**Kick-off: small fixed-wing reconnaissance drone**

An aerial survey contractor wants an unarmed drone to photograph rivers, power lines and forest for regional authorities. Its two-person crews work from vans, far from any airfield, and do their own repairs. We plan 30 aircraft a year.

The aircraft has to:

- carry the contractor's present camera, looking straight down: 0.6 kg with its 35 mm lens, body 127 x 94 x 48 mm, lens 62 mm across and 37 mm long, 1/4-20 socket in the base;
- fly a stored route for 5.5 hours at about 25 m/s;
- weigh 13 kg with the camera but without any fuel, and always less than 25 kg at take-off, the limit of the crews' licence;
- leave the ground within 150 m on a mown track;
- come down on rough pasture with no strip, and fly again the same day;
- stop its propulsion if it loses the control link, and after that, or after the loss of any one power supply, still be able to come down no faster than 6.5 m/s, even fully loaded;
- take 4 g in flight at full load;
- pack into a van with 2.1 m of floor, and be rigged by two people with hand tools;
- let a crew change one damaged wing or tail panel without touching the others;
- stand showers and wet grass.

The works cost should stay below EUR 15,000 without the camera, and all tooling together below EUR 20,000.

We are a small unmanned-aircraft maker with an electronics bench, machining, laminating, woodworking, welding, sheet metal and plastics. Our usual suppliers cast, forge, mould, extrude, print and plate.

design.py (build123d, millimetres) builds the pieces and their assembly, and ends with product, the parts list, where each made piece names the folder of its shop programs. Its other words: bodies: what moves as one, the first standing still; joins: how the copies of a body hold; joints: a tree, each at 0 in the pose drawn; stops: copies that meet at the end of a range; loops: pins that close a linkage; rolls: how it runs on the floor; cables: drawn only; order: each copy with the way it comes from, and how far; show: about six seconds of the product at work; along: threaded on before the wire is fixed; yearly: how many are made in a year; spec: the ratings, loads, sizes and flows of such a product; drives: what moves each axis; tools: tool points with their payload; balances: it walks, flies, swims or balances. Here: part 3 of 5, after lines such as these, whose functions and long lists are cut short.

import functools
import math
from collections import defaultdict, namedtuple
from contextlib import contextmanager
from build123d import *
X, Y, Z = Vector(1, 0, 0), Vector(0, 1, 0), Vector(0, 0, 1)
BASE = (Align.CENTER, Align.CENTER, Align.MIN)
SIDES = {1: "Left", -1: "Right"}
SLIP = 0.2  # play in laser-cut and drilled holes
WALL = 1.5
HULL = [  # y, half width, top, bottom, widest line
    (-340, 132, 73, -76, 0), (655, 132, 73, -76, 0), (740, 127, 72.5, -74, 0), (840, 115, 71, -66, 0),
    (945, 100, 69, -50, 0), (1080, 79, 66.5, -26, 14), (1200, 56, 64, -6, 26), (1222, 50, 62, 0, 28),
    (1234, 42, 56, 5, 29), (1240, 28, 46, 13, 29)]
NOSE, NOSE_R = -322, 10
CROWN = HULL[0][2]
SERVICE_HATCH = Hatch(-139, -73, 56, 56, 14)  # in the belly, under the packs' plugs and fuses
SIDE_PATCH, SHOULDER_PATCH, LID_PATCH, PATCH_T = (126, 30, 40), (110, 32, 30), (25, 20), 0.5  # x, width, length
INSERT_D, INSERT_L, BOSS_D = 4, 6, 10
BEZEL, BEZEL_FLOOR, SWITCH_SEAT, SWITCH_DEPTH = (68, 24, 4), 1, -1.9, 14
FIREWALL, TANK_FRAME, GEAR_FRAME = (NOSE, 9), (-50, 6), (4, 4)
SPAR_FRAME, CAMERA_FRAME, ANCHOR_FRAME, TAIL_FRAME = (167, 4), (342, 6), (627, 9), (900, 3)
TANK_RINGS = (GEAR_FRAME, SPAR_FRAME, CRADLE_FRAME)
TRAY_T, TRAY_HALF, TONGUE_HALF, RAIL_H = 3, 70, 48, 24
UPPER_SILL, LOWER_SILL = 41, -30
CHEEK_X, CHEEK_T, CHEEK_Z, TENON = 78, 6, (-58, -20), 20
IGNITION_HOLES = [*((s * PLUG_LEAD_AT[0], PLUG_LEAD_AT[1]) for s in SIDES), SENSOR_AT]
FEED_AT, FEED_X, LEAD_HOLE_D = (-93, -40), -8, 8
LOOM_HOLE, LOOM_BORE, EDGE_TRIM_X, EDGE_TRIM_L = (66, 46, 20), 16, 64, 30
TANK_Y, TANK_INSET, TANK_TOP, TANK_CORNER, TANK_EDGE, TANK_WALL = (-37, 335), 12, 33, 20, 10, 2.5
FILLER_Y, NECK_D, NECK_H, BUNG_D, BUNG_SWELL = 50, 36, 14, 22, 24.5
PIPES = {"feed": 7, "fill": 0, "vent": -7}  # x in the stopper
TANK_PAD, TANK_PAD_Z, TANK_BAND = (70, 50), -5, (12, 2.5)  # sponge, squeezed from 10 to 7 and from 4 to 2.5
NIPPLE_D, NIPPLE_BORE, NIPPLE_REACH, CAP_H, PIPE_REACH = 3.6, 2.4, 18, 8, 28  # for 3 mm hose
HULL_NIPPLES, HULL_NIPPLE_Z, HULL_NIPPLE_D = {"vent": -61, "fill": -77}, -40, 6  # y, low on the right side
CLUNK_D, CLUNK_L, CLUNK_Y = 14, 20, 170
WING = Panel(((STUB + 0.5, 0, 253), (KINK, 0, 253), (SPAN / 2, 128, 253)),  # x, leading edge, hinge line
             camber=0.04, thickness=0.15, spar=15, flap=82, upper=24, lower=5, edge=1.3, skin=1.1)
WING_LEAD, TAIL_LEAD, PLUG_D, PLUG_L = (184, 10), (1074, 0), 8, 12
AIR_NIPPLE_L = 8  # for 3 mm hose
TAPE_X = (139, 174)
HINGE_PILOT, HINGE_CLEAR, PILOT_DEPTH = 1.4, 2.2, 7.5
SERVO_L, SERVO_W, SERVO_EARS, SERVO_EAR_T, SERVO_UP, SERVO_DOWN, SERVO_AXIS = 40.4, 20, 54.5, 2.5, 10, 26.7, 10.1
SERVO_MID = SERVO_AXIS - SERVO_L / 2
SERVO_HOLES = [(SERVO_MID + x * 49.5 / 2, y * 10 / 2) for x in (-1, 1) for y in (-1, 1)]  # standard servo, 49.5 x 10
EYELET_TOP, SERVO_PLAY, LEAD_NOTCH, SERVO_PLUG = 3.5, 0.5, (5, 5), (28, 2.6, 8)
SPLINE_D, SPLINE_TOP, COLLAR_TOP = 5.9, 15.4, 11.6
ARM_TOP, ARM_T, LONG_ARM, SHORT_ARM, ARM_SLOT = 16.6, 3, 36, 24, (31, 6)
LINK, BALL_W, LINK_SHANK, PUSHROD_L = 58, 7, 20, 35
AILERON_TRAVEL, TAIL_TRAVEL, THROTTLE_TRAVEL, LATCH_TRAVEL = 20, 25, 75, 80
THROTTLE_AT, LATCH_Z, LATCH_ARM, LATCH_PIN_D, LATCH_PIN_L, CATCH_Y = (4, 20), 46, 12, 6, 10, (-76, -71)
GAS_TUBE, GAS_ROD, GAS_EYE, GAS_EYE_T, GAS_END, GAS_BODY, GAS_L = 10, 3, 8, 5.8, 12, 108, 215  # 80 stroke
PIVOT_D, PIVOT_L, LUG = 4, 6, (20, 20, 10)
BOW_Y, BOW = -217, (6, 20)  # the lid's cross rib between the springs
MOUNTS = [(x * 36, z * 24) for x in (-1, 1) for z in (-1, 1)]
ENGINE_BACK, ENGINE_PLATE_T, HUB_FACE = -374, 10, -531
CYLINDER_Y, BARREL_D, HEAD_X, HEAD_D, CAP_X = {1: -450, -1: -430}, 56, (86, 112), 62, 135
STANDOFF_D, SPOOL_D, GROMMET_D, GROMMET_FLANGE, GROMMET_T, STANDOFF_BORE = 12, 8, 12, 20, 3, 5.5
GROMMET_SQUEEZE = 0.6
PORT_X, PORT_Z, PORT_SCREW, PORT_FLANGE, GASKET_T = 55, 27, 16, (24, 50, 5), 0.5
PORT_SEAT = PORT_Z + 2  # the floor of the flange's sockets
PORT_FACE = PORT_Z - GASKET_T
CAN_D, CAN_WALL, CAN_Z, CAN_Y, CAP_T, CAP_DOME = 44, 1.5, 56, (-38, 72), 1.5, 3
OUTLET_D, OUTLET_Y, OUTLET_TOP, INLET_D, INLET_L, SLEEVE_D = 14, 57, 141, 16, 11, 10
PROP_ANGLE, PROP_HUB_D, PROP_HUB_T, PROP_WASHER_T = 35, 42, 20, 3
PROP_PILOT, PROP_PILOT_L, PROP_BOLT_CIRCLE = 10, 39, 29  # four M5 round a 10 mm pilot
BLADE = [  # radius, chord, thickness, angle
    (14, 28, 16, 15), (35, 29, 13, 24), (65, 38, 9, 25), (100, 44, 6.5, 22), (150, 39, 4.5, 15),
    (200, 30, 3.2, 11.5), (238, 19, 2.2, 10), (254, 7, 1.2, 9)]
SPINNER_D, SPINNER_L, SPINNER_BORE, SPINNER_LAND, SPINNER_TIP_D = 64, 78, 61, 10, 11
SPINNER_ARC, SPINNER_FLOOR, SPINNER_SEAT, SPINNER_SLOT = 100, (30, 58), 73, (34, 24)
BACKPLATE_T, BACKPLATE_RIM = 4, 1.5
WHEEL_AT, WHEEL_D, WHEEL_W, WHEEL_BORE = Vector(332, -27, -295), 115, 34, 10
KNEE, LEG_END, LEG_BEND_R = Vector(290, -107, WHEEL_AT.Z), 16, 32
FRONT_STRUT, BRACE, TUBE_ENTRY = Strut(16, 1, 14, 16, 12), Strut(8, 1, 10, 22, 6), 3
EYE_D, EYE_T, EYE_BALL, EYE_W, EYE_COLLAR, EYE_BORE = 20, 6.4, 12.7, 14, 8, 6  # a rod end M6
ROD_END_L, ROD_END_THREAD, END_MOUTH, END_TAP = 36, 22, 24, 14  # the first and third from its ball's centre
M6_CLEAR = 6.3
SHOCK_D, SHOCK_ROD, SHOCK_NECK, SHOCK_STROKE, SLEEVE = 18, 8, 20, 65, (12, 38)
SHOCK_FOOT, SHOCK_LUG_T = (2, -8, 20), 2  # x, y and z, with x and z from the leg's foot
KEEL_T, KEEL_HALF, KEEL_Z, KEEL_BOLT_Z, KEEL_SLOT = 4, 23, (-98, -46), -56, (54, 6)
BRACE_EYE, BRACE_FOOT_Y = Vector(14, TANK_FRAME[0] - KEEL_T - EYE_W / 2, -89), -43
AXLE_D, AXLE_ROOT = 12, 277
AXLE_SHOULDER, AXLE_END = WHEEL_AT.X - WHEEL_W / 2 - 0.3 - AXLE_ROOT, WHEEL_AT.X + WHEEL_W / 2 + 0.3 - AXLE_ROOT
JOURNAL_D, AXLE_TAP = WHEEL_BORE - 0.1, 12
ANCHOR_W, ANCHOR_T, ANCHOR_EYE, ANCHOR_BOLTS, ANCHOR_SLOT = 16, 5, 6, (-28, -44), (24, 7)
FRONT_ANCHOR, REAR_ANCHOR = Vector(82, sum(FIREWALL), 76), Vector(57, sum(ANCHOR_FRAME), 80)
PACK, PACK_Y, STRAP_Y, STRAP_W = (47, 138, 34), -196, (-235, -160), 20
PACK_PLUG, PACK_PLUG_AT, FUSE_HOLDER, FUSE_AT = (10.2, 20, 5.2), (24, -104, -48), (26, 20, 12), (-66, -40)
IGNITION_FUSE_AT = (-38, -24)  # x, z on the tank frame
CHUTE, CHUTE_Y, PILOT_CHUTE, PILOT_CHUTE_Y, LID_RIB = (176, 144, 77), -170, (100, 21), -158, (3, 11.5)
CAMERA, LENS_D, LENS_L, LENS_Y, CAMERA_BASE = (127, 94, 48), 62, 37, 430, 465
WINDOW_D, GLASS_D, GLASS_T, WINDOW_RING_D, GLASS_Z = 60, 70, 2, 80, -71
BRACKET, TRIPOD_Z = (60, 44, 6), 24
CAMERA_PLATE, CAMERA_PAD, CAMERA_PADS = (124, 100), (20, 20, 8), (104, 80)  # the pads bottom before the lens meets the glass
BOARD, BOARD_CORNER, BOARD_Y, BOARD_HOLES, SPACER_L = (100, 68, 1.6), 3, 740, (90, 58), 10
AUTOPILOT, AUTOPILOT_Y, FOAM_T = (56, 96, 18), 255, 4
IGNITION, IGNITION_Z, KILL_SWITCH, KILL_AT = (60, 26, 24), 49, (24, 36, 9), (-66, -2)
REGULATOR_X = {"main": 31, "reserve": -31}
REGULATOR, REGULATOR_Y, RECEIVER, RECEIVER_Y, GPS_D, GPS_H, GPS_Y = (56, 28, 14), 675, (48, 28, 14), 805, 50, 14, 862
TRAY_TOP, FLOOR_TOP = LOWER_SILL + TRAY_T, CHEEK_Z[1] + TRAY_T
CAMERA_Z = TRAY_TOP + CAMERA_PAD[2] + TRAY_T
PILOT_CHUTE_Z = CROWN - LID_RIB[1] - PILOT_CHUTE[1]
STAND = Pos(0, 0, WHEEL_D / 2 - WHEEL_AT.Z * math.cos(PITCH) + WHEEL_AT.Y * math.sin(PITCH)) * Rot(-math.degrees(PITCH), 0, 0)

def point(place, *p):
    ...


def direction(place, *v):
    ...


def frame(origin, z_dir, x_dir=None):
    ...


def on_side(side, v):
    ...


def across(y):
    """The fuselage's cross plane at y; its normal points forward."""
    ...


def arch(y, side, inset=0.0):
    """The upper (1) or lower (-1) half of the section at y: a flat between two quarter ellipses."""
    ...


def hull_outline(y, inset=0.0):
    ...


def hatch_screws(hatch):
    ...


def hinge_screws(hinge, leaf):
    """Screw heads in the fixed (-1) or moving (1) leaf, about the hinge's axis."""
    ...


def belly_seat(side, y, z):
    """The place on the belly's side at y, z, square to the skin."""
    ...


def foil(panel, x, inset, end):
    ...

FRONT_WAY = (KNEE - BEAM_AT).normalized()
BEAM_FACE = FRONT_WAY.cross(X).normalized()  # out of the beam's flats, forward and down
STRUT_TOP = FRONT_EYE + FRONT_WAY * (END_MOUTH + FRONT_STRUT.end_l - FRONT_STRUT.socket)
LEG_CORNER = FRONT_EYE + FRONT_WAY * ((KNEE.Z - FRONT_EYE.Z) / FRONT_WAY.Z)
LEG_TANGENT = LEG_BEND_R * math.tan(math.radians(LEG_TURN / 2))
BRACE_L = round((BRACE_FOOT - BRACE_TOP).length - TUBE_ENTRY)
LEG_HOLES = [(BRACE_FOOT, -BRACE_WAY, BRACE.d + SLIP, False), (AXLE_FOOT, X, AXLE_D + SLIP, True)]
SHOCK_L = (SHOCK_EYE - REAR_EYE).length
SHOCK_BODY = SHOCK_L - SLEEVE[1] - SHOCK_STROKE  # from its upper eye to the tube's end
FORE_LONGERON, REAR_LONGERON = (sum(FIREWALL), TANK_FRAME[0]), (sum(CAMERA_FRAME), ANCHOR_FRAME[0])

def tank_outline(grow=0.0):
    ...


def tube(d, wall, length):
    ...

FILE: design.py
def front_strut(side):
    bend_from, bend_to = LEG_CORNER - FRONT_WAY * LEG_TANGENT, LEG_CORNER + Y * LEG_TANGENT
    with BuildPart() as strut:
        with Locations(frame(STRUT_TOP, FRONT_WAY, BEAM_FACE)):
            add(tube(FRONT_STRUT.d, FRONT_STRUT.wall, (bend_from - STRUT_TOP).length))
            Cylinder((FRONT_STRUT.end_d + SLIP) / 2, FRONT_STRUT.socket + 1, align=BASE, mode=Mode.SUBTRACT)  # drilled out for its end
        with BuildLine() as foot:
            TangentArc(bend_from, bend_to, tangent=FRONT_WAY)
            Line(bend_to, (bend_to.X, LEG_END, bend_to.Z))
        with BuildSketch(Plane(bend_from, x_dir=BEAM_FACE, z_dir=FRONT_WAY)):
            Circle(FRONT_STRUT.d / 2)
            Circle(FRONT_STRUT.d / 2 - FRONT_STRUT.wall, mode=Mode.SUBTRACT)
        sweep(path=foot.wire())
        for middle, way, d, through in LEG_HOLES:
            with Locations(frame(middle, way)):
                Cylinder(d / 2, 2 * FRONT_STRUT.d, align=Align.CENTER if through else BASE, mode=Mode.SUBTRACT)
        if side < 0:
            mirror(about=Plane.YZ, mode=Mode.REPLACE)
    return strut.part


def make_left_front_strut():
    return front_strut(1)


def make_right_front_strut():
    return front_strut(-1)


def make_brace():
    return tube(BRACE.d, BRACE.wall, BRACE_L)


def tapped_end(strut):
    """Takes a rod end at z = 0. The front strut's sits in its tube, the brace's over it."""
    with BuildPart() as end:
        Cylinder(strut.end_d / 2, strut.end_l, align=BASE)
        Cylinder(3, END_TAP, align=BASE, mode=Mode.SUBTRACT)  # M6
        Cylinder(2.5, strut.end_l, align=BASE, mode=Mode.SUBTRACT)
        if strut.end_d > strut.d:
            with Locations((0, 0, strut.end_l)):
                Hole((strut.d + SLIP) / 2, strut.socket)
    return end.part


def make_strut_end():
    return tapped_end(FRONT_STRUT)


def make_brace_end():
    return tapped_end(BRACE)


def make_shock_lug():
    eye, hole = (SHOCK_FOOT[0], SHOCK_FOOT[2]), FRONT_STRUT.d + SLIP
    with BuildPart() as lug:  # two on each foot hold the shock strut's lower ball between them
        with BuildSketch(Plane.XZ):
            SlotCenterPoint((eye[0] / 2, eye[1] / 2), eye, hole - 2)
            Circle(hole / 2 + 3)
            Circle(hole / 2, mode=Mode.SUBTRACT)
            with Locations(eye):
                Circle(M6_CLEAR / 2, mode=Mode.SUBTRACT)
        extrude(amount=SHOCK_LUG_T / 2, both=True)
    return lug.part


def make_axle():
    with BuildPart() as axle:
        Cylinder(AXLE_D / 2, AXLE_SHOULDER, align=BASE)
        Cylinder(JOURNAL_D / 2, AXLE_END, align=BASE)
        chamfer(axle.edges().group_by(Axis.Z)[-1], 0.5)
        with Locations((0, 0, AXLE_END)):
            Hole(2, AXLE_TAP)  # M4
            Hole(3.3 / 2, AXLE_TAP + 2.5)
    return axle.part


# ======================================================================== engine fittings

STANDOFF_FLANGE = NOSE - GROMMET_T - ENGINE_BACK  # from the engine to the front grommet
STANDOFF_L = STANDOFF_FLANGE + FIREWALL[1] + 2 * GROMMET_T


def make_engine_standoff():
    with BuildPart() as standoff:  # its spool sets the grommets' squeeze
        Cylinder(STANDOFF_D / 2, STANDOFF_FLANGE - 2, align=BASE)
        with Locations((0, 0, STANDOFF_FLANGE - 2)):
            Cylinder(GROMMET_FLANGE / 2, 2, align=BASE)
        Cylinder(SPOOL_D / 2, STANDOFF_L, align=BASE)
        ends = standoff.edges().group_by(Axis.Z)
        chamfer(ends[0] + ends[-1], 0.4)
        Cylinder(STANDOFF_BORE / 2, STANDOFF_L, align=BASE, mode=Mode.SUBTRACT)
    return standoff.part


# Holes in the can: y, the way out, diameter
CAN_HOLES = [(0, -1, INLET_D), (OUTLET_Y, 1, OUTLET_D), *((s * PORT_SCREW, way, SLEEVE_D) for s in SIDES for way in (1, -1))]
SLEEVE_L = CAN_Z + CAN_D / 2 - PORT_SEAT
PORT_SOCKETS = [(y, d + SLIP) for y, way, d in CAN_HOLES if way < 0]
OUTLET_FOOT = CAN_Z + CAN_D / 2 - 6
CAP_RADIUS = (CAN_D ** 2 / 4 + CAP_DOME ** 2) / (2 * CAP_DOME)


def make_silencer_can():
    with BuildPart() as can:  # along y
        with Locations(frame((0, CAN_Y[0] + CAP_T, 0), Y)):
            add(tube(CAN_D, CAN_WALL, CAN_Y[1] - CAN_Y[0] - 2 * CAP_T))
        for y, way, d in CAN_HOLES:
            with Locations(frame((0, y, 0), Z * way)):
                Cylinder((d + SLIP) / 2, CAN_D, align=BASE, mode=Mode.SUBTRACT)
    return can.part


def make_silencer_cap():
    with BuildPart() as cap:
        with BuildSketch(Plane.XZ):
            with BuildLine():
                Polyline((0, CAP_T + CAP_DOME), (0, 0), (CAN_D / 2, 0), (CAN_D / 2, CAP_T))
                RadiusArc((CAN_D / 2, CAP_T), (0, CAP_T + CAP_DOME), -CAP_RADIUS)
            make_face()
        revolve()
    return cap.part


def port_plate(thickness):
    with BuildPart() as flange:
        with BuildSketch():
            RectangleRounded(*PORT_FLANGE[:2], 6)
            Circle(INLET_D / 2 - 1, mode=Mode.SUBTRACT)
            with GridLocations(1, 2 * PORT_SCREW, 1, 2):
                Circle(2.2, mode=Mode.SUBTRACT)
        extrude(amount=thickness)
    return flange.part


def make_silencer_flange():
    with BuildPart() as flange:
        add(port_plate(PORT_FLANGE[2]))
        for y, d in PORT_SOCKETS:
            with Locations((0, y, PORT_SEAT - PORT_Z)):
                Cylinder(d / 2, PORT_FLANGE[2], align=BASE, mode=Mode.SUBTRACT)
    return flange.part


def make_silencer_inlet():
    return tube(INLET_D, 1, INLET_L)


def make_silencer_sleeve():
    return tube(SLEEVE_D, 1, SLEEVE_L)


def make_silencer_outlet():
    return tube(OUTLET_D, 1, OUTLET_TOP - OUTLET_FOOT)


def make_spinner():
    floor_d, floor = SPINNER_FLOOR
    with BuildPart() as spinner:
        with BuildSketch(Plane.XZ):
            with BuildLine():
                Polyline((SPINNER_BORE / 2, SPINNER_LAND), (SPINNER_BORE / 2, 0), (SPINNER_D / 2, 0), (SPINNER_D / 2, SPINNER_LAND))
                RadiusArc((SPINNER_D / 2, SPINNER_LAND), (SPINNER_TIP_D / 2, SPINNER_L), -SPINNER_ARC)
                Polyline((SPINNER_TIP_D / 2, SPINNER_L), (0, SPINNER_L), (0, floor), (floor_d / 2, floor))
                RadiusArc((floor_d / 2, floor), (SPINNER_BORE / 2, SPINNER_LAND), SPINNER_ARC)
            make_face()
        revolve()
        with Locations((0, 0, SPINNER_L)):
            CounterBoreHole(2.25, 4, SPINNER_L - SPINNER_SEAT)
        Box(2 * SPINNER_D, SPINNER_SLOT[0], SPINNER_SLOT[1], align=BASE, mode=Mode.SUBTRACT)
    return spinner.part


def make_backplate():
    with BuildPart() as plate:
        Cylinder(SPINNER_D / 2, BACKPLATE_RIM, align=BASE)
        Cylinder(SPINNER_BORE / 2 - 0.05, BACKPLATE_T, align=BASE)
        chamfer(plate.edges().group_by(Axis.Z)[-1], 0.4)
        Cylinder(PROP_PILOT / 2, BACKPLATE_T, align=BASE, mode=Mode.SUBTRACT)
        with PolarLocations(PROP_BOLT_CIRCLE / 2, 4, 45):
            Cylinder(2.75, BACKPLATE_T, align=BASE, mode=Mode.SUBTRACT)
    return plate.part


def hub_disc(thickness):
    with BuildPart() as disc:
        with BuildSketch():
            Circle(PROP_HUB_D / 2)
            Circle(PROP_PILOT / 2 + 0.1, mode=Mode.SUBTRACT)
            with PolarLocations(PROP_BOLT_CIRCLE / 2, 4, 45):
                Circle(2.65, mode=Mode.SUBTRACT)
        extrude(amount=thickness)
    return disc.part


def make_propeller_washer():
    return hub_disc(PROP_WASHER_T)


# ======================================================================== bought units


def make_propeller():
    def section(radius, chord, thickness, angle):
        plane = Plane((radius, 0, PROP_HUB_T / 2), x_dir=Y.rotate(Axis.X, angle), z_dir=X)
        edge, face = 2 * chord / 3, thickness / 2
        return plane * Wire([Edge.make_bezier((0, s * face), (-s * edge, s * face), (-s * edge, -s * face), (0, -s * face)) for s in SIDES])

    with BuildPart() as propeller:
        add(hub_disc(PROP_HUB_T))
        with PolarLocations(0, 2):
            add(Solid.make_loft([section(*row) for row in BLADE]))
    return propeller.part


CARBURETTOR_Y = NOSE - ARM_TOP - BALL_W - ARM_T - 1  # its rear face


def make_crankcase():
    front = ENGINE_BACK - ENGINE_PLATE_T
    with BuildPart() as case:
        with BuildSketch(across(ENGINE_BACK)):  # four M5 feet
            Circle(27)
            for x, z in MOUNTS:
                SlotCenterPoint((x / 2, z / 2), (x, z), 14)
        extrude(amount=ENGINE_PLATE_T)
        with BuildSketch(Plane.XY):
            Polygon((0, front), (29, front), (29, -478), (20, -488), (17, -510), (0, -510), align=None)
        revolve(axis=Axis.Y)
        for side, y in CYLINDER_Y.items():
            with Locations(frame((0, y, 0), side * X, Y)):
                Cylinder(21, HEAD_X[0], align=BASE)
                Box(52, 50, 34, align=BASE)
                with Locations(*[(0, 0, x) for x in range(39, HEAD_X[0] - 2, 6)]):
                    Cylinder(BARREL_D / 2 - 1.5, 2, align=BASE)  # fins
            with Locations((side * PORT_X, y, 0)):
                Box(PORT_FLANGE[0], PORT_FLANGE[1] - 4, PORT_FACE, align=BASE)
                with Locations((0, 0, PORT_FACE)):
                    Hole(INLET_D / 2 - 1, 12)
                    with GridLocations(1, 2 * PORT_SCREW, 1, 2):
                        Hole(2, 12)  # M4
        with Locations(*[frame((x, ENGINE_BACK, z), Y) for x, z in MOUNTS]):
            Hole(2.5, ENGINE_PLATE_T + 1)
        with Locations(frame((0, -510, 0), -Y)):
            Hole(7.55, 110)
    return case.part


def make_cylinder_head():
    height = HEAD_X[1] - HEAD_X[0]
    with BuildPart() as head:
        Cylinder(HEAD_D / 2, height, align=BASE)
        fillet(head.edges().group_by(Axis.Z)[-1], 8)
        with Locations((0, 0, 9)), GridLocations(1, 7, 1, 8):
            Box(HEAD_D, 3.5, height, align=BASE, mode=Mode.SUBTRACT)  # between the fins
        Cylinder(10, height - 4, align=BASE)
        with Locations((0, 0, height - 4)):
            Cylinder(10, 5, align=BASE, mode=Mode.SUBTRACT)
    return head.part


def make_plug_cap():
    length = CAP_X - HEAD_X[1] + 4
    with BuildPart() as cap:  # over an M10 x 1 plug
        Cylinder(7, length, align=BASE)
        fillet(cap.edges().group_by(Axis.Z)[-1], 2)
        with Locations(frame((0, 0, length - 7), X)):
            Cylinder(4, 16, align=BASE)
    return cap.part


def make_carburettor():
    middle = (ENGINE_BACK + CARBURETTOR_Y) / 2
    with BuildPart() as body:
        with Locations((0, middle, 8)):
            Box(34, CARBURETTOR_Y - ENGINE_BACK, 40)
        fillet(body.edges().filter_by(Axis.Y), 4)
        with Locations((0, middle, 28)):
            Cone(9, 11, 12, align=BASE)  # intake
            Cone(6, 10, 12, align=BASE, mode=Mode.SUBTRACT)
        with Locations((FEED_X, middle, -16)):
            Cylinder(2, 8)  # fuel nipple
        with Locations(frame((THROTTLE_AT[0], CARBURETTOR_Y, THROTTLE_AT[1]), Y)):
            Hole(2.55, 16)
    return body.part


def make_throttle_lever():
    with BuildPart() as lever:
        with BuildSketch():
            SlotCenterPoint((SHORT_ARM / 2, 0), (0, 0), 8)
            with Locations((SHORT_ARM, 0)):
                Circle(1.5, mode=Mode.SUBTRACT)
        extrude(amount=ARM_T)
        Cylinder(2.5, ARM_T + 16, align=BASE)
    return lever.part


def make_crankshaft():
    with BuildPart() as shaft:  # z = 0 is the hub's face
        with Locations((0, 0, -20)):
            Cylinder(PROP_HUB_D / 2, 20, align=BASE)
        with Locations((0, 0, -130)):
            Cylinder(7.5, 130, align=BASE)
        Cylinder(PROP_PILOT / 2 - 0.02, PROP_PILOT_L, align=BASE)
        with PolarLocations(PROP_BOLT_CIRCLE / 2, 4, 45):
            Hole(2.5, 17)
        with Locations((0, 0, PROP_PILOT_L)):
            Hole(2, 14)
    return shaft.part


def make_engine_grommet():
    with BuildPart() as grommet:  # its shoulder is drawn at its free thickness
        with Locations((0, 0, -GROMMET_SQUEEZE)):
            Cylinder(GROMMET_FLANGE / 2, GROMMET_T + GROMMET_SQUEEZE, align=BASE)
        Cylinder(GROMMET_D / 2, GROMMET_T + FIREWALL[1] / 2 - 0.1, align=BASE)
        Cylinder(SPOOL_D / 2, 20, mode=Mode.SUBTRACT)
    return grommet.part


def sleeve_grommet(hole, bore, wall, slit=False):
    with BuildPart() as grommet:
        Cylinder(hole / 2 + 1.5, 1.5, align=BASE)
        with Locations((0, 0, -wall)):
            Cylinder(hole / 2, wall, align=BASE)
        Cylinder(bore / 2, 3 * wall, mode=Mode.SUBTRACT)
        if slit:
            Box(hole, 0.3, 3 * wall, align=(Align.MIN, Align.CENTER, Align.CENTER), mode=Mode.SUBTRACT)
    return grommet.part


def eye_ring(shank_d, reach):
    """A rod end's eye about z, with its shank along x."""
    with BuildPart() as eye:
        Cylinder(EYE_D / 2, EYE_T)
        fillet(eye.edges().filter_by(GeomType.CIRCLE), 1)
        with Locations(frame((EYE_BALL / 2 + 1, 0, 0), X)):
            Cylinder(shank_d / 2, reach - EYE_BALL / 2 - 1, align=BASE)
        Sphere(EYE_BALL / 2 + 0.03, mode=Mode.SUBTRACT)
    return eye.part


def make_rod_end():
    return eye_ring(EYE_BORE, ROD_END_L)


def make_eye_ball():
    with BuildPart() as ball:
        Sphere(EYE_BALL / 2)
        Cylinder(EYE_COLLAR / 2, EYE_W)
        Cylinder(EYE_BORE / 2 + 0.1, EYE_W, mode=Mode.SUBTRACT)
    return ball.part


def strut_tube(d, rod_d, start, end):
    """Along x: a gas strut's tube, shut at start, with the rod's guide at end."""
    with BuildPart() as body:
        with Locations(frame((start, 0, 0), X)):
            Cylinder(d / 2, end - start, align=BASE)
        fillet(body.edges().filter_by(GeomType.CIRCLE), d / 6)
        with Locations(frame((start + 4, 0, 0), X)):
            Cylinder(d / 2 - 1, end - start - 4 - d, align=BASE, mode=Mode.SUBTRACT)
            Cylinder(rod_d / 2 + 0.05, end - start, align=BASE, mode=Mode.SUBTRACT)
    return body.part


def strut_rod(d, rod_d, tube_end, end):
    """Along x: its rod at full length, where the piston meets the guide."""
    with BuildPart() as piston_rod:
        with Locations(frame((tube_end - d - 4, 0, 0), X)):
            Cylinder(d / 2 - 1.05, 4, align=BASE)
            Cylinder(rod_d / 2, end - tube_end + d + 4, align=BASE)
    return piston_rod.part


def make_rear_strut():
    with BuildPart() as strut:
        add(eye_ring(EYE_BORE, SHOCK_NECK + 1))
        add(strut_tube(SHOCK_D, SHOCK_ROD, SHOCK_NECK, SHOCK_BODY))
    return strut.part


def make_rear_rod():
    return strut_rod(SHOCK_D, SHOCK_ROD, SHOCK_BODY, SHOCK_L - SHOCK_NECK - 4)


def make_rod_sleeve():
    d, reach = SLEEVE
    with BuildPart() as sleeve:  # the shock strut's lower eye, on the rod's end
        add(eye_ring(EYE_BORE, SHOCK_NECK))
        with Locations(frame((SHOCK_NECK - 4, 0, 0), X)):
            Cylinder(d / 2, reach - SHOCK_NECK + 4, align=BASE)
        with Locations(frame((reach, 0, 0), X)):
            Hole(SHOCK_ROD / 2, reach - SHOCK_NECK - 4)
    return sleeve.part


def flat_eye(at, way):
    """A gas spring's eye about z, so far along x, with its neck toward way."""
    with BuildPart() as eye:
        with BuildSketch():
            with Locations((at, 0)):
                Circle(GAS_EYE / 2)
                with Locations((way * GAS_END / 2, 0)):
                    Rectangle(GAS_END, 0.6 * GAS_EYE)
                Circle(PIVOT_D / 2 + 0.05, mode=Mode.SUBTRACT)
        extrude(amount=GAS_EYE_T / 2, both=True)
    return eye.part


def make_gas_spring():
    with BuildPart() as spring:
        add([flat_eye(0, 1), strut_tube(GAS_TUBE, GAS_ROD, GAS_END - 1, GAS_END + GAS_BODY)])
    return spring.part


def make_gas_spring_rod():
    with BuildPart() as piston_rod:
        add([flat_eye(GAS_L, -1), strut_rod(GAS_TUBE, GAS_ROD, GAS_END + GAS_BODY, GAS_L - GAS_END + 1)])
    return piston_rod.part


def make_edge_trim():
    with BuildPart() as trim:  # z = 0 lies on the frame's edge
        with Locations((0, 0, -4)):
            Box(EDGE_TRIM_L, GEAR_FRAME[1] + 3, 5.5, align=BASE)
            Box(EDGE_TRIM_L, GEAR_FRAME[1], 4, align=BASE, mode=Mode.SUBTRACT)
    return trim.part


def make_tank_band():
    with BuildPart() as band:
        with BuildSketch(Plane.XZ):
            add(tank_outline(TANK_BAND[1]))
            add(tank_outline(), mode=Mode.SUBTRACT)
        extrude(amount=TANK_BAND[0] / 2, both=True)
    return band.part


def make_tank_pad():
    with BuildPart() as pad:
        with BuildSketch(Plane.XZ):
            RectangleRounded(*TANK_PAD, 5)
        extrude(amount=sum(TANK_FRAME) - TANK_Y[0])
    return pad.part


def make_wheel():
    half, tyre = WHEEL_W / 2, (WHEEL_D - WHEEL_W) / 2
    with BuildPart() as wheel:
        with BuildSketch(Plane.XZ):
            with Locations((tyre, 0)):
                Circle(half)
            hub = [(WHEEL_BORE / 2, half), (9, half), (11, 8), (24, 8), (29, 12)]
            Polygon(*[(r, -z) for r, z in hub], *hub[::-1], align=None)
        revolve()
    return wheel.part


def make_servo_case():
    with BuildPart() as case:
        with Locations((SERVO_MID, 0, -SERVO_DOWN)):
            Box(SERVO_L, SERVO_W, SERVO_UP + SERVO_DOWN, align=BASE)
        fillet(case.edges().filter_by(Axis.Z), 1)
        with BuildSketch():
            with Locations((SERVO_MID, 0)):
                RectangleRounded(SERVO_EARS, SERVO_W - 0.2, 1.6)
        extrude(amount=SERVO_EAR_T)
        with Locations(*SERVO_HOLES):  # the ears' 4.4 holes, with their grommets and eyelets in
            Cylinder(3, EYELET_TOP, align=BASE)
            Cylinder(1.6, EYELET_TOP, align=BASE, mode=Mode.SUBTRACT)
        with Locations((0, 0, SERVO_UP)):
            with Locations((-8, 0, 0)):
                Cylinder(5, COLLAR_TOP - SERVO_UP, align=BASE)
            Cylinder(6.5, COLLAR_TOP - SERVO_UP, align=BASE)
        with Locations((0, 0, COLLAR_TOP)):
            Hole(SPLINE_D / 2 + 0.05, 8)
    return case.part


def make_servo_output():
    with BuildPart() as output:  # 25-tooth spline, drawn plain
        with Locations((0, 0, COLLAR_TOP - 7.9)):
            Cylinder(SPLINE_D / 2, SPLINE_TOP - COLLAR_TOP + 7.9, align=BASE)
    return output.part


def servo_arm(length):
    with BuildPart() as arm:
        with BuildSketch(Plane.XY.offset(ARM_TOP)):
            SlotCenterPoint((length / 2, 0), (0, 0), 7)
            with Locations((length, 0)):
                Circle(1.5, mode=Mode.SUBTRACT)  # M3
        extrude(amount=-ARM_T)
        with Locations((0, 0, COLLAR_TOP + 0.5)):
            Cylinder(4.5, ARM_TOP - COLLAR_TOP - 0.5, align=BASE)
            Cylinder(2.7, ARM_TOP - COLLAR_TOP + 0.7, align=BASE)  # its screw
            Cylinder(SPLINE_D / 2, SPLINE_TOP - COLLAR_TOP - 0.5, align=BASE, mode=Mode.SUBTRACT)
    return arm.part


def make_link_ball():
    with BuildPart() as ball:
        Sphere(3.6)
        Cylinder(2.4, BALL_W)
        Box(10, 10, BALL_W, mode=Mode.INTERSECT)
        Cylinder(1.55, 10, mode=Mode.SUBTRACT)
    return ball.part


def make_link_socket():
    with BuildPart() as socket:
        Cylinder(5, 4.4)
        with Locations(frame((7, 0, 0), X)):
            Cylinder(2.7, LINK_SHANK - 7, align=BASE)
        with Locations((6, 0, 0)):
            Box(5, 4, 3.4)
        Sphere(3.65, mode=Mode.SUBTRACT)
        with Locations(frame((LINK_SHANK, 0, 0), X)):
            Hole(1.5, 11)  # M3
    return socket.part


def hinge_leaf(hinge, leaf):
    """The fixed (-1) leaf with the outer knuckles and the pin, or the moving (1) leaf; the axis is x."""
    r, third = hinge.knuckle, hinge.width / 3
    knuckles = [(0, third - SLIP)] if leaf > 0 else [(-third, third), (third, third)]
    with BuildPart() as piece:
        with BuildSketch(Plane.XY.offset(-r)):
            with Locations((0, leaf * (hinge.leaf + r + SLIP) / 2)):
                Rectangle(hinge.width, hinge.leaf - r - SLIP)
        extrude(amount=hinge.t)
        for x, width in knuckles:
            with BuildSketch(Plane.YZ.offset(x)):
                Circle(r - 0.02)
                with Locations((leaf * r, hinge.t / 2 - r)):
                    Rectangle(1.6 * r, hinge.t)
            extrude(amount=width / 2, both=True)
        if leaf > 0:
            Cylinder(r / 2 + 0.03, hinge.width, rotation=(0, 90, 0), mode=Mode.SUBTRACT)
        else:
            Cylinder(r / 2, hinge.width, rotation=(0, 90, 0))
        for screw in hinge_screws(hinge, leaf):
            with Locations(screw):
                CounterSinkHole(HINGE_CLEAR / 2, 2, 3, 90)
    return piece.part


def make_root_tape():
    with BuildPart() as tape:
        with BuildSketch(Plane.YZ):
            add(Face(foil(WING, TAPE_X[0], -0.33, WING.flap + 0.33)))
            add(Face(foil(WING, TAPE_X[0], -0.03, WING.flap + 0.03)), mode=Mode.SUBTRACT)
        extrude(amount=TAPE_X[1] - TAPE_X[0])
    return tape.part


def cord_patch(x, width, length):
    """Stuck on the deck's left side at x; the bridle's cords are tacked to it, and tear off."""
    with BuildPart() as patch:
        with BuildSketch(Plane.XZ):
            add(Face(hull_outline(0, -PATCH_T - 0.03)))
            add(Face(hull_outline(0, -0.03)), mode=Mode.SUBTRACT)
            with Locations(arch(0, 1)[0].find_intersection_points(Axis((x, 0, 0), Y))[0]):
                Circle(width / 2, mode=Mode.INTERSECT)
        extrude(amount=length / 2, both=True)
    return patch.part

def air_connector(male):
    """A push-fit coupling with an O-ring; z = 0 is the joint's face, the body and its nipple lie below it."""
    with BuildPart() as connector:
        with Locations((0, 0, -PLUG_L)):
            Cylinder(PLUG_D / 2, PLUG_L, align=BASE)
        with Locations((0, 0, -PLUG_L - AIR_NIPPLE_L)):
            Cylinder(NIPPLE_D / 2, AIR_NIPPLE_L, align=BASE)
        with BuildSketch():
            Circle(2 if male else 2.1)
        extrude(amount=7 if male else -8, mode=Mode.ADD if male else Mode.SUBTRACT)
        Cylinder(NIPPLE_BORE / 2, 4 * PLUG_L, mode=Mode.SUBTRACT)
    return connector.part


def root_connector(male):
    """A round three-pole connector with a key; z = 0 is the joint's face, the body lies below it."""
    grow = 0 if male else 0.1
    with BuildPart() as connector:
        with Locations((0, 0, -PLUG_L)):
            Cylinder(PLUG_D / 2, PLUG_L, align=BASE)
        with BuildSketch():
            Circle(2.6 + grow)
            with Locations((2.6, 0)):
                Rectangle(1.4 + 2 * grow, 1.2 + 2 * grow)
        extrude(amount=6 if male else -7, mode=Mode.ADD if male else Mode.SUBTRACT)
    return connector.part


def make_tank_stopper():
    with BuildPart() as stopper:  # its screw swells the plug in the neck; feed, fill and vent pipe pass through it
        Cylinder(NECK_D / 2 - 2, CAP_H, align=BASE)
        chamfer(stopper.edges().group_by(Axis.Z)[-1], 1.5)
        with Locations((0, 0, -4)):
            Cylinder(BUNG_SWELL / 2, 8)
        for name, x in PIPES.items():
            depth = 8 if name == "vent" else NIPPLE_REACH
            with Locations(frame((x, 0, CAP_H / 2), -Y)):
                Cylinder(NIPPLE_D / 2, PIPE_REACH, align=BASE)
                Cylinder(NIPPLE_BORE / 2, PIPE_REACH, align=BASE, mode=Mode.SUBTRACT)
            with Locations((x, 0, -depth)):
                Cylinder(NIPPLE_D / 2, depth - 1, align=BASE)
                Cylinder(NIPPLE_BORE / 2 + 0.1, depth + CAP_H / 2 + 2, align=BASE, mode=Mode.SUBTRACT)
    return stopper.part


def make_hull_nipple():
    with BuildPart() as nipple:  # its flange lies on z = 0, outside the skin
        Cylinder(HULL_NIPPLE_D, 1.5, align=BASE)
        with Locations((0, 0, -4)):
            Cylinder(HULL_NIPPLE_D / 2, 4, align=BASE)
        Cylinder(NIPPLE_D / 2, 24)
        Cylinder(NIPPLE_BORE / 2, 24, mode=Mode.SUBTRACT)
    return nipple.part


def make_filler_cap():
    with BuildPart() as cap:  # stretched over the fill nipple, from which the pump fills and drains the tank
        Cylinder(3.5, 12, align=BASE)
        fillet(cap.edges().group_by(Axis.Z)[-1], 2)
        Cylinder(NIPPLE_D / 2 - 0.2, 10, align=BASE, mode=Mode.SUBTRACT)
    return cap.part


def make_fuel_pickup():
    with BuildPart() as pickup:  # a weight with a filter, which follows the fuel on its hose
        Cylinder(CLUNK_D / 2, CLUNK_L)
        chamfer(pickup.edges().filter_by(GeomType.CIRCLE), 1.5)
        Cylinder(NIPPLE_D / 2, NIPPLE_REACH, align=BASE)
        Cylinder(NIPPLE_BORE / 2, 2 * NIPPLE_REACH, mode=Mode.SUBTRACT)
    return pickup.part


def make_hose_clip():
    with BuildPart() as clip:
        add(ring(5, 6.2, 4))
        with Locations((4, 0, 2)):
            Box(2.6, 2, 4)
    return clip.part


def block(size):
    with BuildPart() as part:
        Box(*size, align=BASE)
        chamfer(part.edges().filter_by(Axis.Z), 0.6)
    return part.part


def box_unit(size, corner=3, socket=None):
    """A boxed unit standing on z = 0, with a plain socket block (width, height) standing out of its rear side."""
    with BuildPart() as unit:
        Box(*size, align=BASE)
        fillet(unit.edges().filter_by(Axis.Z), corner)
        chamfer(unit.edges().group_by(Axis.Z)[-1], 0.8)
        if socket:
            with Locations((0, size[1] / 2, size[2] / 2)):
                Box(socket[0], 12, socket[1])
    return unit.part


def make_gps_receiver():
    with BuildPart() as puck:
        Cylinder(GPS_D / 2, GPS_H, align=BASE)
        fillet(puck.edges().group_by(Axis.Z)[-1], 5)
    return puck.part


def make_battery_strap():
    width, height = 2 * PACK[0] + 1.2, PACK[2] + TRAY_T
    with BuildPart() as strap:
        with BuildSketch(Plane.XZ):
            RectangleRounded(width + 2.4, height + 2.4, 1.2)
            Rectangle(width, height, mode=Mode.SUBTRACT)
        extrude(amount=STRAP_W / 2, both=True)
    return strap.part


def make_parachute():
    with BuildPart() as pack:
        Box(*CHUTE, align=BASE)
        fillet(pack.edges().filter_by(Axis.Y).group_by(Axis.Z)[-1], 44)
        fillet(pack.faces().filter_by(Axis.Y).edges().filter_by(lambda e: e.center().Z > 1), 8)
        with Locations((0, PILOT_CHUTE_Y - CHUTE_Y, PILOT_CHUTE_Z - FLOOR_TOP)):
            Cylinder(PILOT_CHUTE[0] / 2 + 0.5, PILOT_CHUTE[1], align=BASE, mode=Mode.SUBTRACT)
        with Locations((0, BOW_Y - CHUTE_Y, CROWN - BOW[1] - 1 - FLOOR_TOP)):  # where the lid's cross rib presses it in
            Box(CHUTE[0], BOW[0] + 2, BOW[1], align=BASE, mode=Mode.SUBTRACT)
    return pack.part


def make_camera():
    width, height, depth = CAMERA
    base = CAMERA_BASE - LENS_Y
    with BuildPart() as camera:  # lens down, lens mount on z = 0
        with BuildSketch():
            with Locations((0, base - 35)):
                RectangleRounded(width, 70, 6)
            with Locations((0, base - height + 13)):
                Trapezoid(44, 26, 70, rotation=180)  # finder
        extrude(amount=depth)
        chamfer(camera.faces().sort_by(Axis.Z)[-1].outer_wire().edges().filter_by(Axis.X).group_by(Axis.Y)[0], 3)
        with Locations((0, 0, -LENS_L)):
            Cylinder(LENS_D / 2, LENS_L, align=BASE)
            Cone(22, 16, 4, align=BASE, mode=Mode.SUBTRACT)
        with Locations(frame((0, base, TRIPOD_Z), Y)):
            Hole(6.35 / 2, 7)  # 1/4-20
    return camera.part


def make_toggle_switch():
    with BuildPart() as switch:  # z = 0 seats behind the panel
        with Locations((0, 0, -5)):
            Box(13, 8, 10)
        with Locations((0, 0, 2.5 - SWITCH_DEPTH)), GridLocations(4.7, 1, 2, 1):
            Box(0.8, 2, 5)  # solder tags
        Cylinder(3, 8, align=BASE)
        with Locations(Pos(0, 0, 6) * Rot(0, 6, 0)):
            Cone(1.1, 1.5, 11, align=BASE)
    return switch.part


# ======================================================================== standard parts


def cap_screw(d, length, head, height, key):
    with BuildPart() as screw:
        Cylinder(head / 2, height, align=BASE)
        chamfer(screw.edges().group_by(Axis.Z)[-1], d / 10)
        with Locations((0, 0, -length)):
            Cylinder(d / 2, length, align=BASE)
        with BuildSketch(Plane.XY.offset(height)):
            RegularPolygon(key / 2, 6, major_radius=False)
        extrude(amount=-0.55 * height, mode=Mode.SUBTRACT)
    return screw.part


def socket_screw(d, length):
    head, key = {3: (5.5, 2.5), 4: (7, 3), 5: (8.5, 4), 6: (10, 5)}[d]
    return cap_screw(d, length, head, d, key)


def domed_screw(d, length, head, height, tip=0.0):
    with BuildPart() as screw:
        with BuildSketch(Plane.XZ):
            with BuildLine():
                shank = [(0.1 * d, -length), (d / 2, tip - length)] if tip else [(d / 2, -length)]
                Polyline((0.38 * d, height), (0, height), (0, -length), *shank, (d / 2, 0), (head / 2, 0), (head / 2, 0.15 * height))
                RadiusArc((head / 2, 0.15 * height), (0.38 * d, height), -0.6 * head)
            make_face()
        revolve()
        with BuildSketch(Plane.XY.offset(height)):
            RegularPolygon(0.31 * d, 6, major_radius=False)
        extrude(amount=-0.6 * height, mode=Mode.SUBTRACT)
    return screw.part


def button_screw(d, length):
    return domed_screw(d, length, min(1.9 * d, 10.5), 0.55 * d)


def make_shoulder_screw():
    with BuildPart() as screw:  # z = 0 is the shoulder's seat
        with Locations((0, 0, PIVOT_L)):
            add(cap_screw(PIVOT_D, PIVOT_L, 7, 3, 2))
        with Locations((0, 0, -7)):
            Cylinder(1.5, 7, align=BASE)  # M3
    return screw.part


def wood_screw(d, length):
    with BuildPart() as screw:
        with BuildSketch(Plane.XZ):
            Polygon((0, 0), (0, -length), (0.05 * d, -length), (d / 2, 1.2 * d - length), (d / 2, -d / 2), (d, 0), align=None)
        revolve()
        Box(1.1 * d, 0.25 * d, 0.5 * d, mode=Mode.SUBTRACT)
        Box(0.25 * d, 1.1 * d, 0.5 * d, mode=Mode.SUBTRACT)
    return screw.part


def lock_nut(d):
    flats, hexagon, height = {3: (5.5, 2.4, 4), 4: (7, 3.2, 5), 6: (10, 5.2, 7)}[d]
    with BuildPart() as nut:
        with BuildSketch():
            RegularPolygon(flats / 2, 6, major_radius=False)
        extrude(amount=hexagon)
        Cylinder(0.47 * flats, height, align=BASE)
        Cylinder(d / 2, height, align=BASE, mode=Mode.SUBTRACT)
    return nut.part


def hexagon_nut(d, flats, height):
    with BuildPart() as nut:
        with BuildSketch():
            RegularPolygon(flats / 2, 6, major_radius=False)
            Circle(d / 2, mode=Mode.SUBTRACT)
        extrude(amount=height)
    return nut.part


def make_board_standoff():
    flats = 5.5
    with BuildPart() as standoff:
        Cylinder(0.59 * flats, SPACER_L, align=BASE)
        chamfer(standoff.edges().filter_by(GeomType.CIRCLE), 0.08 * flats)
        with BuildSketch():
            RegularPolygon(flats / 2, 6, major_radius=False, rotation=30)
        extrude(amount=SPACER_L, mode=Mode.INTERSECT)
        Cylinder(1.5, SPACER_L, align=BASE, mode=Mode.SUBTRACT)  # M3
    return standoff.part


def ring(bore, outside, height):
    return tube(outside, (outside - bore) / 2, height)


def rod(d, length):
    with BuildPart() as bar:
        Cylinder(d / 2, length, align=BASE)
    return bar.part


def make_threaded_insert():
    with BuildPart() as insert:
        with Locations((0, 0, -INSERT_L)):
            add(ring(3, INSERT_D, INSERT_L))
    return insert.part


def make_pushrod():
    with BuildPart() as pushrod:
        with Locations((0, 0, -PUSHROD_L)):
            add(rod(3, PUSHROD_L))
    return pushrod.part


# ======================================================================== putting it together

PLACES, BODIES = defaultdict(list), {"airframe": []}
JOINS, JOINTS, STOPS, LOOPS, DRIVES, ORDER = [], [], [], [], [], []
BENCHES = [ORDER]
HERE = Location()
WASHER_T = {"M3": 0.5, "M4": 0.8}
SERVO_RATING = {"rated": 0.35, "peak": 1, "speed": 350}


def world(p):
    return [round(v, 3) for v in point(STAND, p)]


def heading(v):
    return [round(c, 6) for c in direction(STAND, v).normalized()]


def moves(*steps):
    return [[round(c, 3) for c in direction(STAND, step)] for step in steps]


def copy(piece, place=HERE, on=(), by="glue", body="airframe"):
    """Sets one more copy of a piece in its place and joins it to others."""
    PLACES[piece].append(STAND * place)
    name = f"{piece}-{len(PLACES[piece])}"
    BODIES.setdefault(body, []).append(name)
    JOINS.extend([name, other, by] for other in on)
    return name


def put(names, way=None, travel=0, **words):
    BENCHES[-1].append({"put": names, **({"from": heading(way), "travel": travel} if way else {}), **words})


def fit(piece, place=HERE, way=None, travel=0, on=(), by="glue", body="airframe"):
    name = copy(piece, place, on, by, body)
    put([name], way, travel)
    return name


def fasten(piece, places, travel, on=(), by="press", body="airframe"):
    """Screws, nuts, washers and inserts, each along its own axis."""
    return [fit(piece, place, direction(place, Z), travel, on, by, body) for place in places]


@contextmanager
def aside(name, way, travel):
    """What is fitted within is built on a bench of its own, and then put in as one."""
    BENCHES.append([])
    yield
    steps = BENCHES.pop()
    BENCHES[-1].append({"group": name, "steps": steps})
    put(["@" + name], way, travel)


def joint(kind, name, on, moves, at, axis, span=None, **words):
    JOINTS.append({"name": name, "type": kind, "on": on, "moves": moves, "at": world(at), "axis": heading(axis),
                   **({"range": span} if span else {}), **words})


hinge = functools.partial(joint, "hinge")


def through_bolt(head, grip, screw, washers=0, body="airframe"):
    """A screw on head, through grip, with a lock nut; the first washer lies under the head, the second under the nut."""
    size, length = screw.split()[-1].split("x")
    faces = [head, head * Pos(0, 0, -grip) * Rot(180, 0, 0)]
    seats = [face * Pos(0, 0, WASHER_T[size] if k < washers else 0) for k, face in enumerate(faces)]
    fasten(f"Washer {size}", faces[:min(washers, 1)], 5, body=body)
    fasten(screw, seats[:1], grip + 10, body=body)
    fasten(f"Washer {size}", faces[1:washers], 9, body=body)
    fasten(f"Nut {size}", seats[1:], max(8, int(length) - grip + 1), body=body)


def servo_copies(seat, body):
    return [copy("Servo", seat), copy("Servo output", seat, body=body)]


def fit_arm(arm, seat, arm_way, output, body):
    fit(arm, frame(seat.position, direction(seat, Z), arm_way), direction(seat, Z), 8, [output], "press", body)


def eyelets(seat):
    return [seat * Pos(x, y, EYELET_TOP) for x, y in SERVO_HOLES]


def fit_frame_servo(seat, station, screw, arm, arm_way, body):
    """A servo bolted into a frame's window, with its arm pointing along arm_way; gives its case and output."""
    servo = servo_copies(seat, body)
    put(servo, direction(seat, Z), 35)
    for eyelet in eyelets(seat):
        through_bolt(eyelet, EYELET_TOP + station[1], screw, washers=2)
    fit_arm(arm, seat, arm_way, servo[1], body)
    return servo


def clip_hose(place):
    put([copy("Hose clip", place)], direction(place, Z), 12)


def fit_pushrod(name, balls, out, bodies):
    """An M3 rod with lock nuts between two ball links, the first on the servo's arm."""
    along = (balls[1] - balls[0]).normalized()
    ends = [frame(centre, out, way) for centre, way in zip(balls, (along, -along))]
    with aside(f"{name} pushrod", out, 15):
        fit("Pushrod", frame(balls[0] + along * (LINK + PUSHROD_L) / 2, along), body=f"{name} pushrod")
        for end, body in zip(ends, bodies):
            fit("Thin nut M3", end * frame((LINK_SHANK, 0, 0), X), -direction(end, X), 12, body=f"{name} pushrod")
            put([copy("Link socket", end, body=f"{name} pushrod"), copy("Link ball", end, body=body)], -direction(end, X), 12)
    hinge(f"{name} pushrod", bodies[0], f"{name} pushrod", balls[0], out)
    LOOPS.append({"between": [f"{name} pushrod", bodies[1]], "at": world(balls[1]), "axis": heading(out)})
    return ends


def fit_anchors(anchor, station):
    for s in SIDES:
        fit("Bridle anchor", Pos(on_side(s, anchor)), Y, 10)
        fit("Anchor backing", Pos(s * anchor.X, station[0], anchor.Z), -Y, 10)
        for z in ANCHOR_BOLTS:
            through_bolt(frame((s * anchor.X, station[0] - ANCHOR_T, anchor.Z + z), -Y), station[1] + 2 * ANCHOR_T, "Button screw M4x25")


def fit_longerons(piece, ends, on):
    """They carry the hull's bending past its wide hatches, and the decks are bonded down on them."""
    return [fit(piece, Pos(0, sum(ends) / 2, 0) * Rot(0, 0, -90 * s), s * X, 15, on) for s in SIDES]


def fit_inserts(hatch, holder):
    fasten("Threaded insert", [seat * Pos(0, 0, -WALL - 0.15) for seat in hatch_screws(hatch)], 10, [holder])


# Glue is epoxy, but solvent cement between ABS skins, and foam tape under boxes, aerials and fuse holders
# Every screw in a metal thread without a lock nut goes in with thread locker, which the joins leave out

# ---- The belly and what stands in it
belly = fit("Belly")
boom_belly = fit("Boom belly", HERE, Y, 20, [belly])
window_ring = fit("Window ring", HERE, Z, 100, [belly])
fit("Window glass", Pos(0, LENS_Y, GLASS_Z), Z, 100, [window_ring])
with aside("service rim", Z, 100):
    fit_inserts(SERVICE_HATCH, fit("Service rim", on=[belly]))
NIPPLE_SEATS = {name: belly_seat(-1, y, HULL_NIPPLE_Z) for name, y in HULL_NIPPLES.items()}
fill_nipple, _ = fasten("Hull nipple", [NIPPLE_SEATS["fill"], NIPPLE_SEATS["vent"]], 15, [belly], "glue")
fasten("Filler cap", [NIPPLE_SEATS["fill"] * Pos(0, 0, 2)], 14, [fill_nipple])
for seat in NIPPLE_SEATS.values():
    clip_hose(seat * Pos(0, 0, -6) * Rot(180, 0, 0))

PACK_Z = CHEEK_Z[0]
LATCH_SEAT = frame((0, TANK_FRAME[0], LATCH_Z), -Y, X)
THROTTLE_SEAT = frame((THROTTLE_AT[0] + LINK, NOSE, THROTTLE_AT[1]), -Y, Z)
THROTTLE_SHUT = Z.rotate(Axis.Y, THROTTLE_TRAVEL / 2)
FUSE_SEATS = {"main": frame((CHEEK_X, *FUSE_AT), -X, Y), "reserve": frame((-CHEEK_X, *FUSE_AT), X, Y),
              "ignition": frame((IGNITION_FUSE_AT[0], TANK_FRAME[0], IGNITION_FUSE_AT[1]), -Y, X)}
with aside("nose frames", Z, 110):
    tank_frame = fit("Tank frame", on=[belly])
    cheeks = [fit("Cheek", Pos(x, 0, 0), -Y, 12, [tank_frame]) for x in (CHEEK_X, -CHEEK_X - CHEEK_T)]
    firewall = fit("Firewall", HERE, -Y, 15, [*cheeks, belly])
    fit("Battery tray", Pos(0, 0, PACK_Z - TRAY_T), -Z, 25, [*cheeks, firewall])
    fit("Keel lug", Pos(0, TANK_FRAME[0], 0), -Y, 10)
    for s in SIDES:
        through_bolt(frame((s * BRACE_EYE.X, sum(TANK_FRAME), KEEL_BOLT_Z), Y), TANK_FRAME[1] + KEEL_T, "Button screw M4x20", washers=1)
    fit("Tank pad", Pos(0, sum(TANK_FRAME), TANK_PAD_Z), Y, 10, [tank_frame])
    fasten("Lead grommet", [frame((FEED_AT[0], NOSE, FEED_AT[1]), -Y)], 12, [firewall], "glue")
    fasten("Split grommet", [frame((x, NOSE, z), -Y, -Z) for x, z in IGNITION_HOLES], 12, [firewall], "glue")
    fasten("Loom grommet", [frame((s * LOOM_HOLE[0], TANK_FRAME[0], LOOM_HOLE[1]), -Y) for s in SIDES], 12, [tank_frame], "glue")
    for seat, wall in zip(FUSE_SEATS.values(), (*cheeks, tank_frame)):
        fasten("Fuse holder", [seat], 10, [wall], "glue")
    fit_anchors(FRONT_ANCHOR, FIREWALL)
    throttle_servo = fit_frame_servo(THROTTLE_SEAT, FIREWALL, "Screw M3x18", "Short servo arm", THROTTLE_SHUT, "throttle arm")
    fit("Ignition unit", frame((0, sum(FIREWALL), IGNITION_Z), Y, X), Y, 10, [firewall])
    fit("Kill switch", frame((KILL_AT[0], sum(FIREWALL), KILL_AT[1]), Y, -X), Y, 10, [firewall])
    fore_longerons = fit_longerons("Fore longeron", FORE_LONGERON, [firewall, tank_frame, belly])

with aside("rear frames", Z, 110):
    tray = fit("Equipment tray", Pos(0, 0, LOWER_SILL))
    camera_frame = fit("Camera frame", HERE, -Y, 12, [tray, belly])
    anchor_frame = fit("Anchor frame", HERE, Y, 290, [tray, belly])
    fit_anchors(REAR_ANCHOR, ANCHOR_FRAME)
    splice = fit("Boom splice", HERE, Y, 290, [anchor_frame, belly, boom_belly])
    tail_frame = fit("Tail frame", HERE, Y, 12, [tray, boom_belly])
    rear_longerons = fit_longerons("Rear longeron", REAR_LONGERON, [camera_frame, anchor_frame, belly])
    for x in (TRAY_HALF - TRAY_T, -TRAY_HALF):
        fit("Tray rail", Pos(x, 0, 0), -Z, 45, [tray, camera_frame, anchor_frame])
    fit("Tank pad", Pos(0, TANK_Y[1], TANK_PAD_Z), -Y, 10, [camera_frame])
    camera_pads = fasten("Camera pad", [Pos(0, LENS_Y, TRAY_TOP) * pad for pad in GridLocations(*CAMERA_PADS, 2, 2).local_locations], 10, [tray], "glue")
    camera_plate = fit("Camera plate", Pos(0, 0, CAMERA_Z - TRAY_T), Z, 10, camera_pads)
    fit("Camera bracket", Pos(0, CAMERA_BASE, CAMERA_Z), Z, 10, [camera_plate])
    BOARD_POSTS = [Pos(0, BOARD_Y, TRAY_TOP) * hole for hole in GridLocations(*BOARD_HOLES, 2, 2).local_locations]
    fasten("Board standoff", BOARD_POSTS, 10)
    fasten("Button screw M3x8", [post * Pos(0, 0, -TRAY_T) * Rot(180, 0, 0) for post in BOARD_POSTS], 12)
    fit("Servo board", Pos(0, BOARD_Y, TRAY_TOP + SPACER_L), Z, 20)
    fasten("Button screw M3x6", [post * Pos(0, 0, SPACER_L + BOARD[2]) for post in BOARD_POSTS], 12)
    for unit, x, y in (*(("Regulator", x, REGULATOR_Y) for x in REGULATOR_X.values()), ("Radio receiver", 0, RECEIVER_Y), ("Satellite receiver", 0, GPS_Y)):
        fit(unit, Pos(x, y, TRAY_TOP), Z, 20, [tray])

FILLER = Vector(0, FILLER_Y, TANK_TOP + NECK_H)
PIPE_ENDS = {name: FILLER + Vector(x, -PIPE_REACH, CAP_H / 2) for name, x in PIPES.items()}
TANK_FLOOR = HULL[0][3] + TANK_INSET + TANK_WALL
PICKUP = Vector(0, CLUNK_Y, TANK_FLOOR + CLUNK_D / 2)
with aside("tank", Z, 150):  # it stays in the airframe for good; stopper, hoses and pickup come out through the filler hatch
    tank = fit("Fuel tank")
    for station in TANK_RINGS:
        put([copy("Tank band", Pos(0, station[0] + station[1] / 2, 0), [tank], "tie")], in_place="wound")
    ring_frames = [fit("Gear frame", HERE, -Y, 60, [belly])]
    ring_frames += [fit("Spar frame", Pos(0, y - SPAR_FRAME[0], 0), Y, TANK_Y[1] - y + 10, [belly]) for y, _ in TANK_RINGS[1:]]
    for (y, t), ring_frame in zip(TANK_RINGS, ring_frames):
        fit("Edge trim", Pos(EDGE_TRIM_X, y + t / 2, UPPER_SILL), Z, 10, [ring_frame])
    way_out = moves(Y * (FILLER_Y - CLUNK_Y - CLUNK_L / 2 - CLUNK_D / 2), Z * (FILLER.Z - TANK_FLOOR + 5))
    put([copy("Fuel pickup", frame(PICKUP, -Y))], path=way_out,  # it hangs on its hose
        turn={"at": world((0, CLUNK_Y + CLUNK_L / 2, TANK_FLOOR)), "axis": heading(-X), "angle": 90})
    fit("Tank stopper", Pos(FILLER), Z, 25, [tank], "press")
    for end in PIPE_ENDS.values():
        clip_hose(frame(end + Y * 7, -Y, Z))
latch_servo = fit_frame_servo(LATCH_SEAT, TANK_FRAME, "Screw M3x16", "Latch arm", Z, "latch")
LATCH_PIN_SEAT = LATCH_SEAT * Pos(0, LATCH_ARM, ARM_TOP)
latch_pin, = fasten("Latch pin", [LATCH_PIN_SEAT], 10, body="latch")
fasten("Screw M3x16", [LATCH_PIN_SEAT * Pos(0, 0, LATCH_PIN_L)], 20, body="latch")

avionics_tray = copy("Avionics tray", Pos(0, 0, UPPER_SILL), [*ring_frames[1:], camera_frame])
put([avionics_tray], -Y, 10)
autopilot_pad = fit("Autopilot pad", Pos(0, AUTOPILOT_Y, UPPER_SILL + TRAY_T), Z, 30, [avionics_tray])
fit("Autopilot", Pos(0, AUTOPILOT_Y, UPPER_SILL + TRAY_T + FOAM_T), Z, 30, [autopilot_pad])
fit("Camera", Pos(0, LENS_Y, CAMERA_Z), Z, 130)
fasten("Tripod screw", [frame((0, CAMERA_BASE + BRACKET[2], CAMERA_Z + TRIPOD_Z), Y)], 16)

# ---- The engine on its rubber mounts
nose_ring = fit("Nose ring", HERE, -Y, 30, [firewall, belly])
for x, z in MOUNTS:
    fit("Engine grommet", frame((x, NOSE - GROMMET_T, z), Y), -Y, 15)
    fit("Engine grommet", frame((x, sum(FIREWALL) + GROMMET_T, z), -Y), Y, 15)
    fit("Engine standoff", frame((x, ENGINE_BACK, z), Y), -Y, 30)

HUB = frame((0, HUB_FACE, 0), -Y, X.rotate(Axis.Y, -PROP_ANGLE))
LEVER = frame((THROTTLE_AT[0], NOSE - ARM_TOP - BALL_W, THROTTLE_AT[1]), -Y, THROTTLE_SHUT)
with aside("engine", -Y, 40):
    engine = [copy("Crankcase"), copy("Crankshaft", HUB, body="propeller"), copy("Carburettor"), copy("Throttle lever", LEVER, body="throttle")]
    for s, y in CYLINDER_Y.items():
        engine += [copy("Cylinder head", frame((s * HEAD_X[0], y, 0), s * X, Y)), copy("Plug cap", frame((s * (HEAD_X[1] - 4), y, 0), s * X, Y))]
    put(engine)
    clip_hose(frame((FEED_X, (ENGINE_BACK + CARBURETTOR_Y) / 2, -14), -Z))
    lever_ball = point(LEVER, SHORT_ARM, 0, -BALL_W / 2)
    throttle_ends = fit_pushrod("throttle", [lever_ball + X * LINK, lever_ball], Y, ["throttle arm", "throttle"])
    fasten("Screw M3x10", [throttle_ends[1] * Pos(0, 0, BALL_W / 2)], 14, body="throttle")
ENGINE_BOLTS = [frame((x, sum(FIREWALL) + GROMMET_T, z), Y) for x, z in MOUNTS]
fasten("Penny washer M5", ENGINE_BOLTS, 80)
fasten("Screw M5x75", [bolt * Pos(0, 0, 1.2) for bolt in ENGINE_BOLTS], 150)
fasten("Screw M3x10", [throttle_ends[0] * Rot(180, 0, 0) * Pos(0, 0, BALL_W / 2)], 14, body="throttle arm")
hinge("propeller", "airframe", "propeller", HUB.position, -Y)
hinge("throttle", "airframe", "throttle", LEVER.position, -Y, (0, THROTTLE_TRAVEL))
hinge("throttle servo", "airframe", "throttle arm", THROTTLE_SEAT.position, -Y, (0, THROTTLE_TRAVEL))
DRIVES += [{"joint": "propeller", "by": engine[:2], "rated": 4.4, "peak": 4.4, "speed": 7500 * 6},
           {"joint": "throttle", "by": throttle_servo, **SERVO_RATING}]
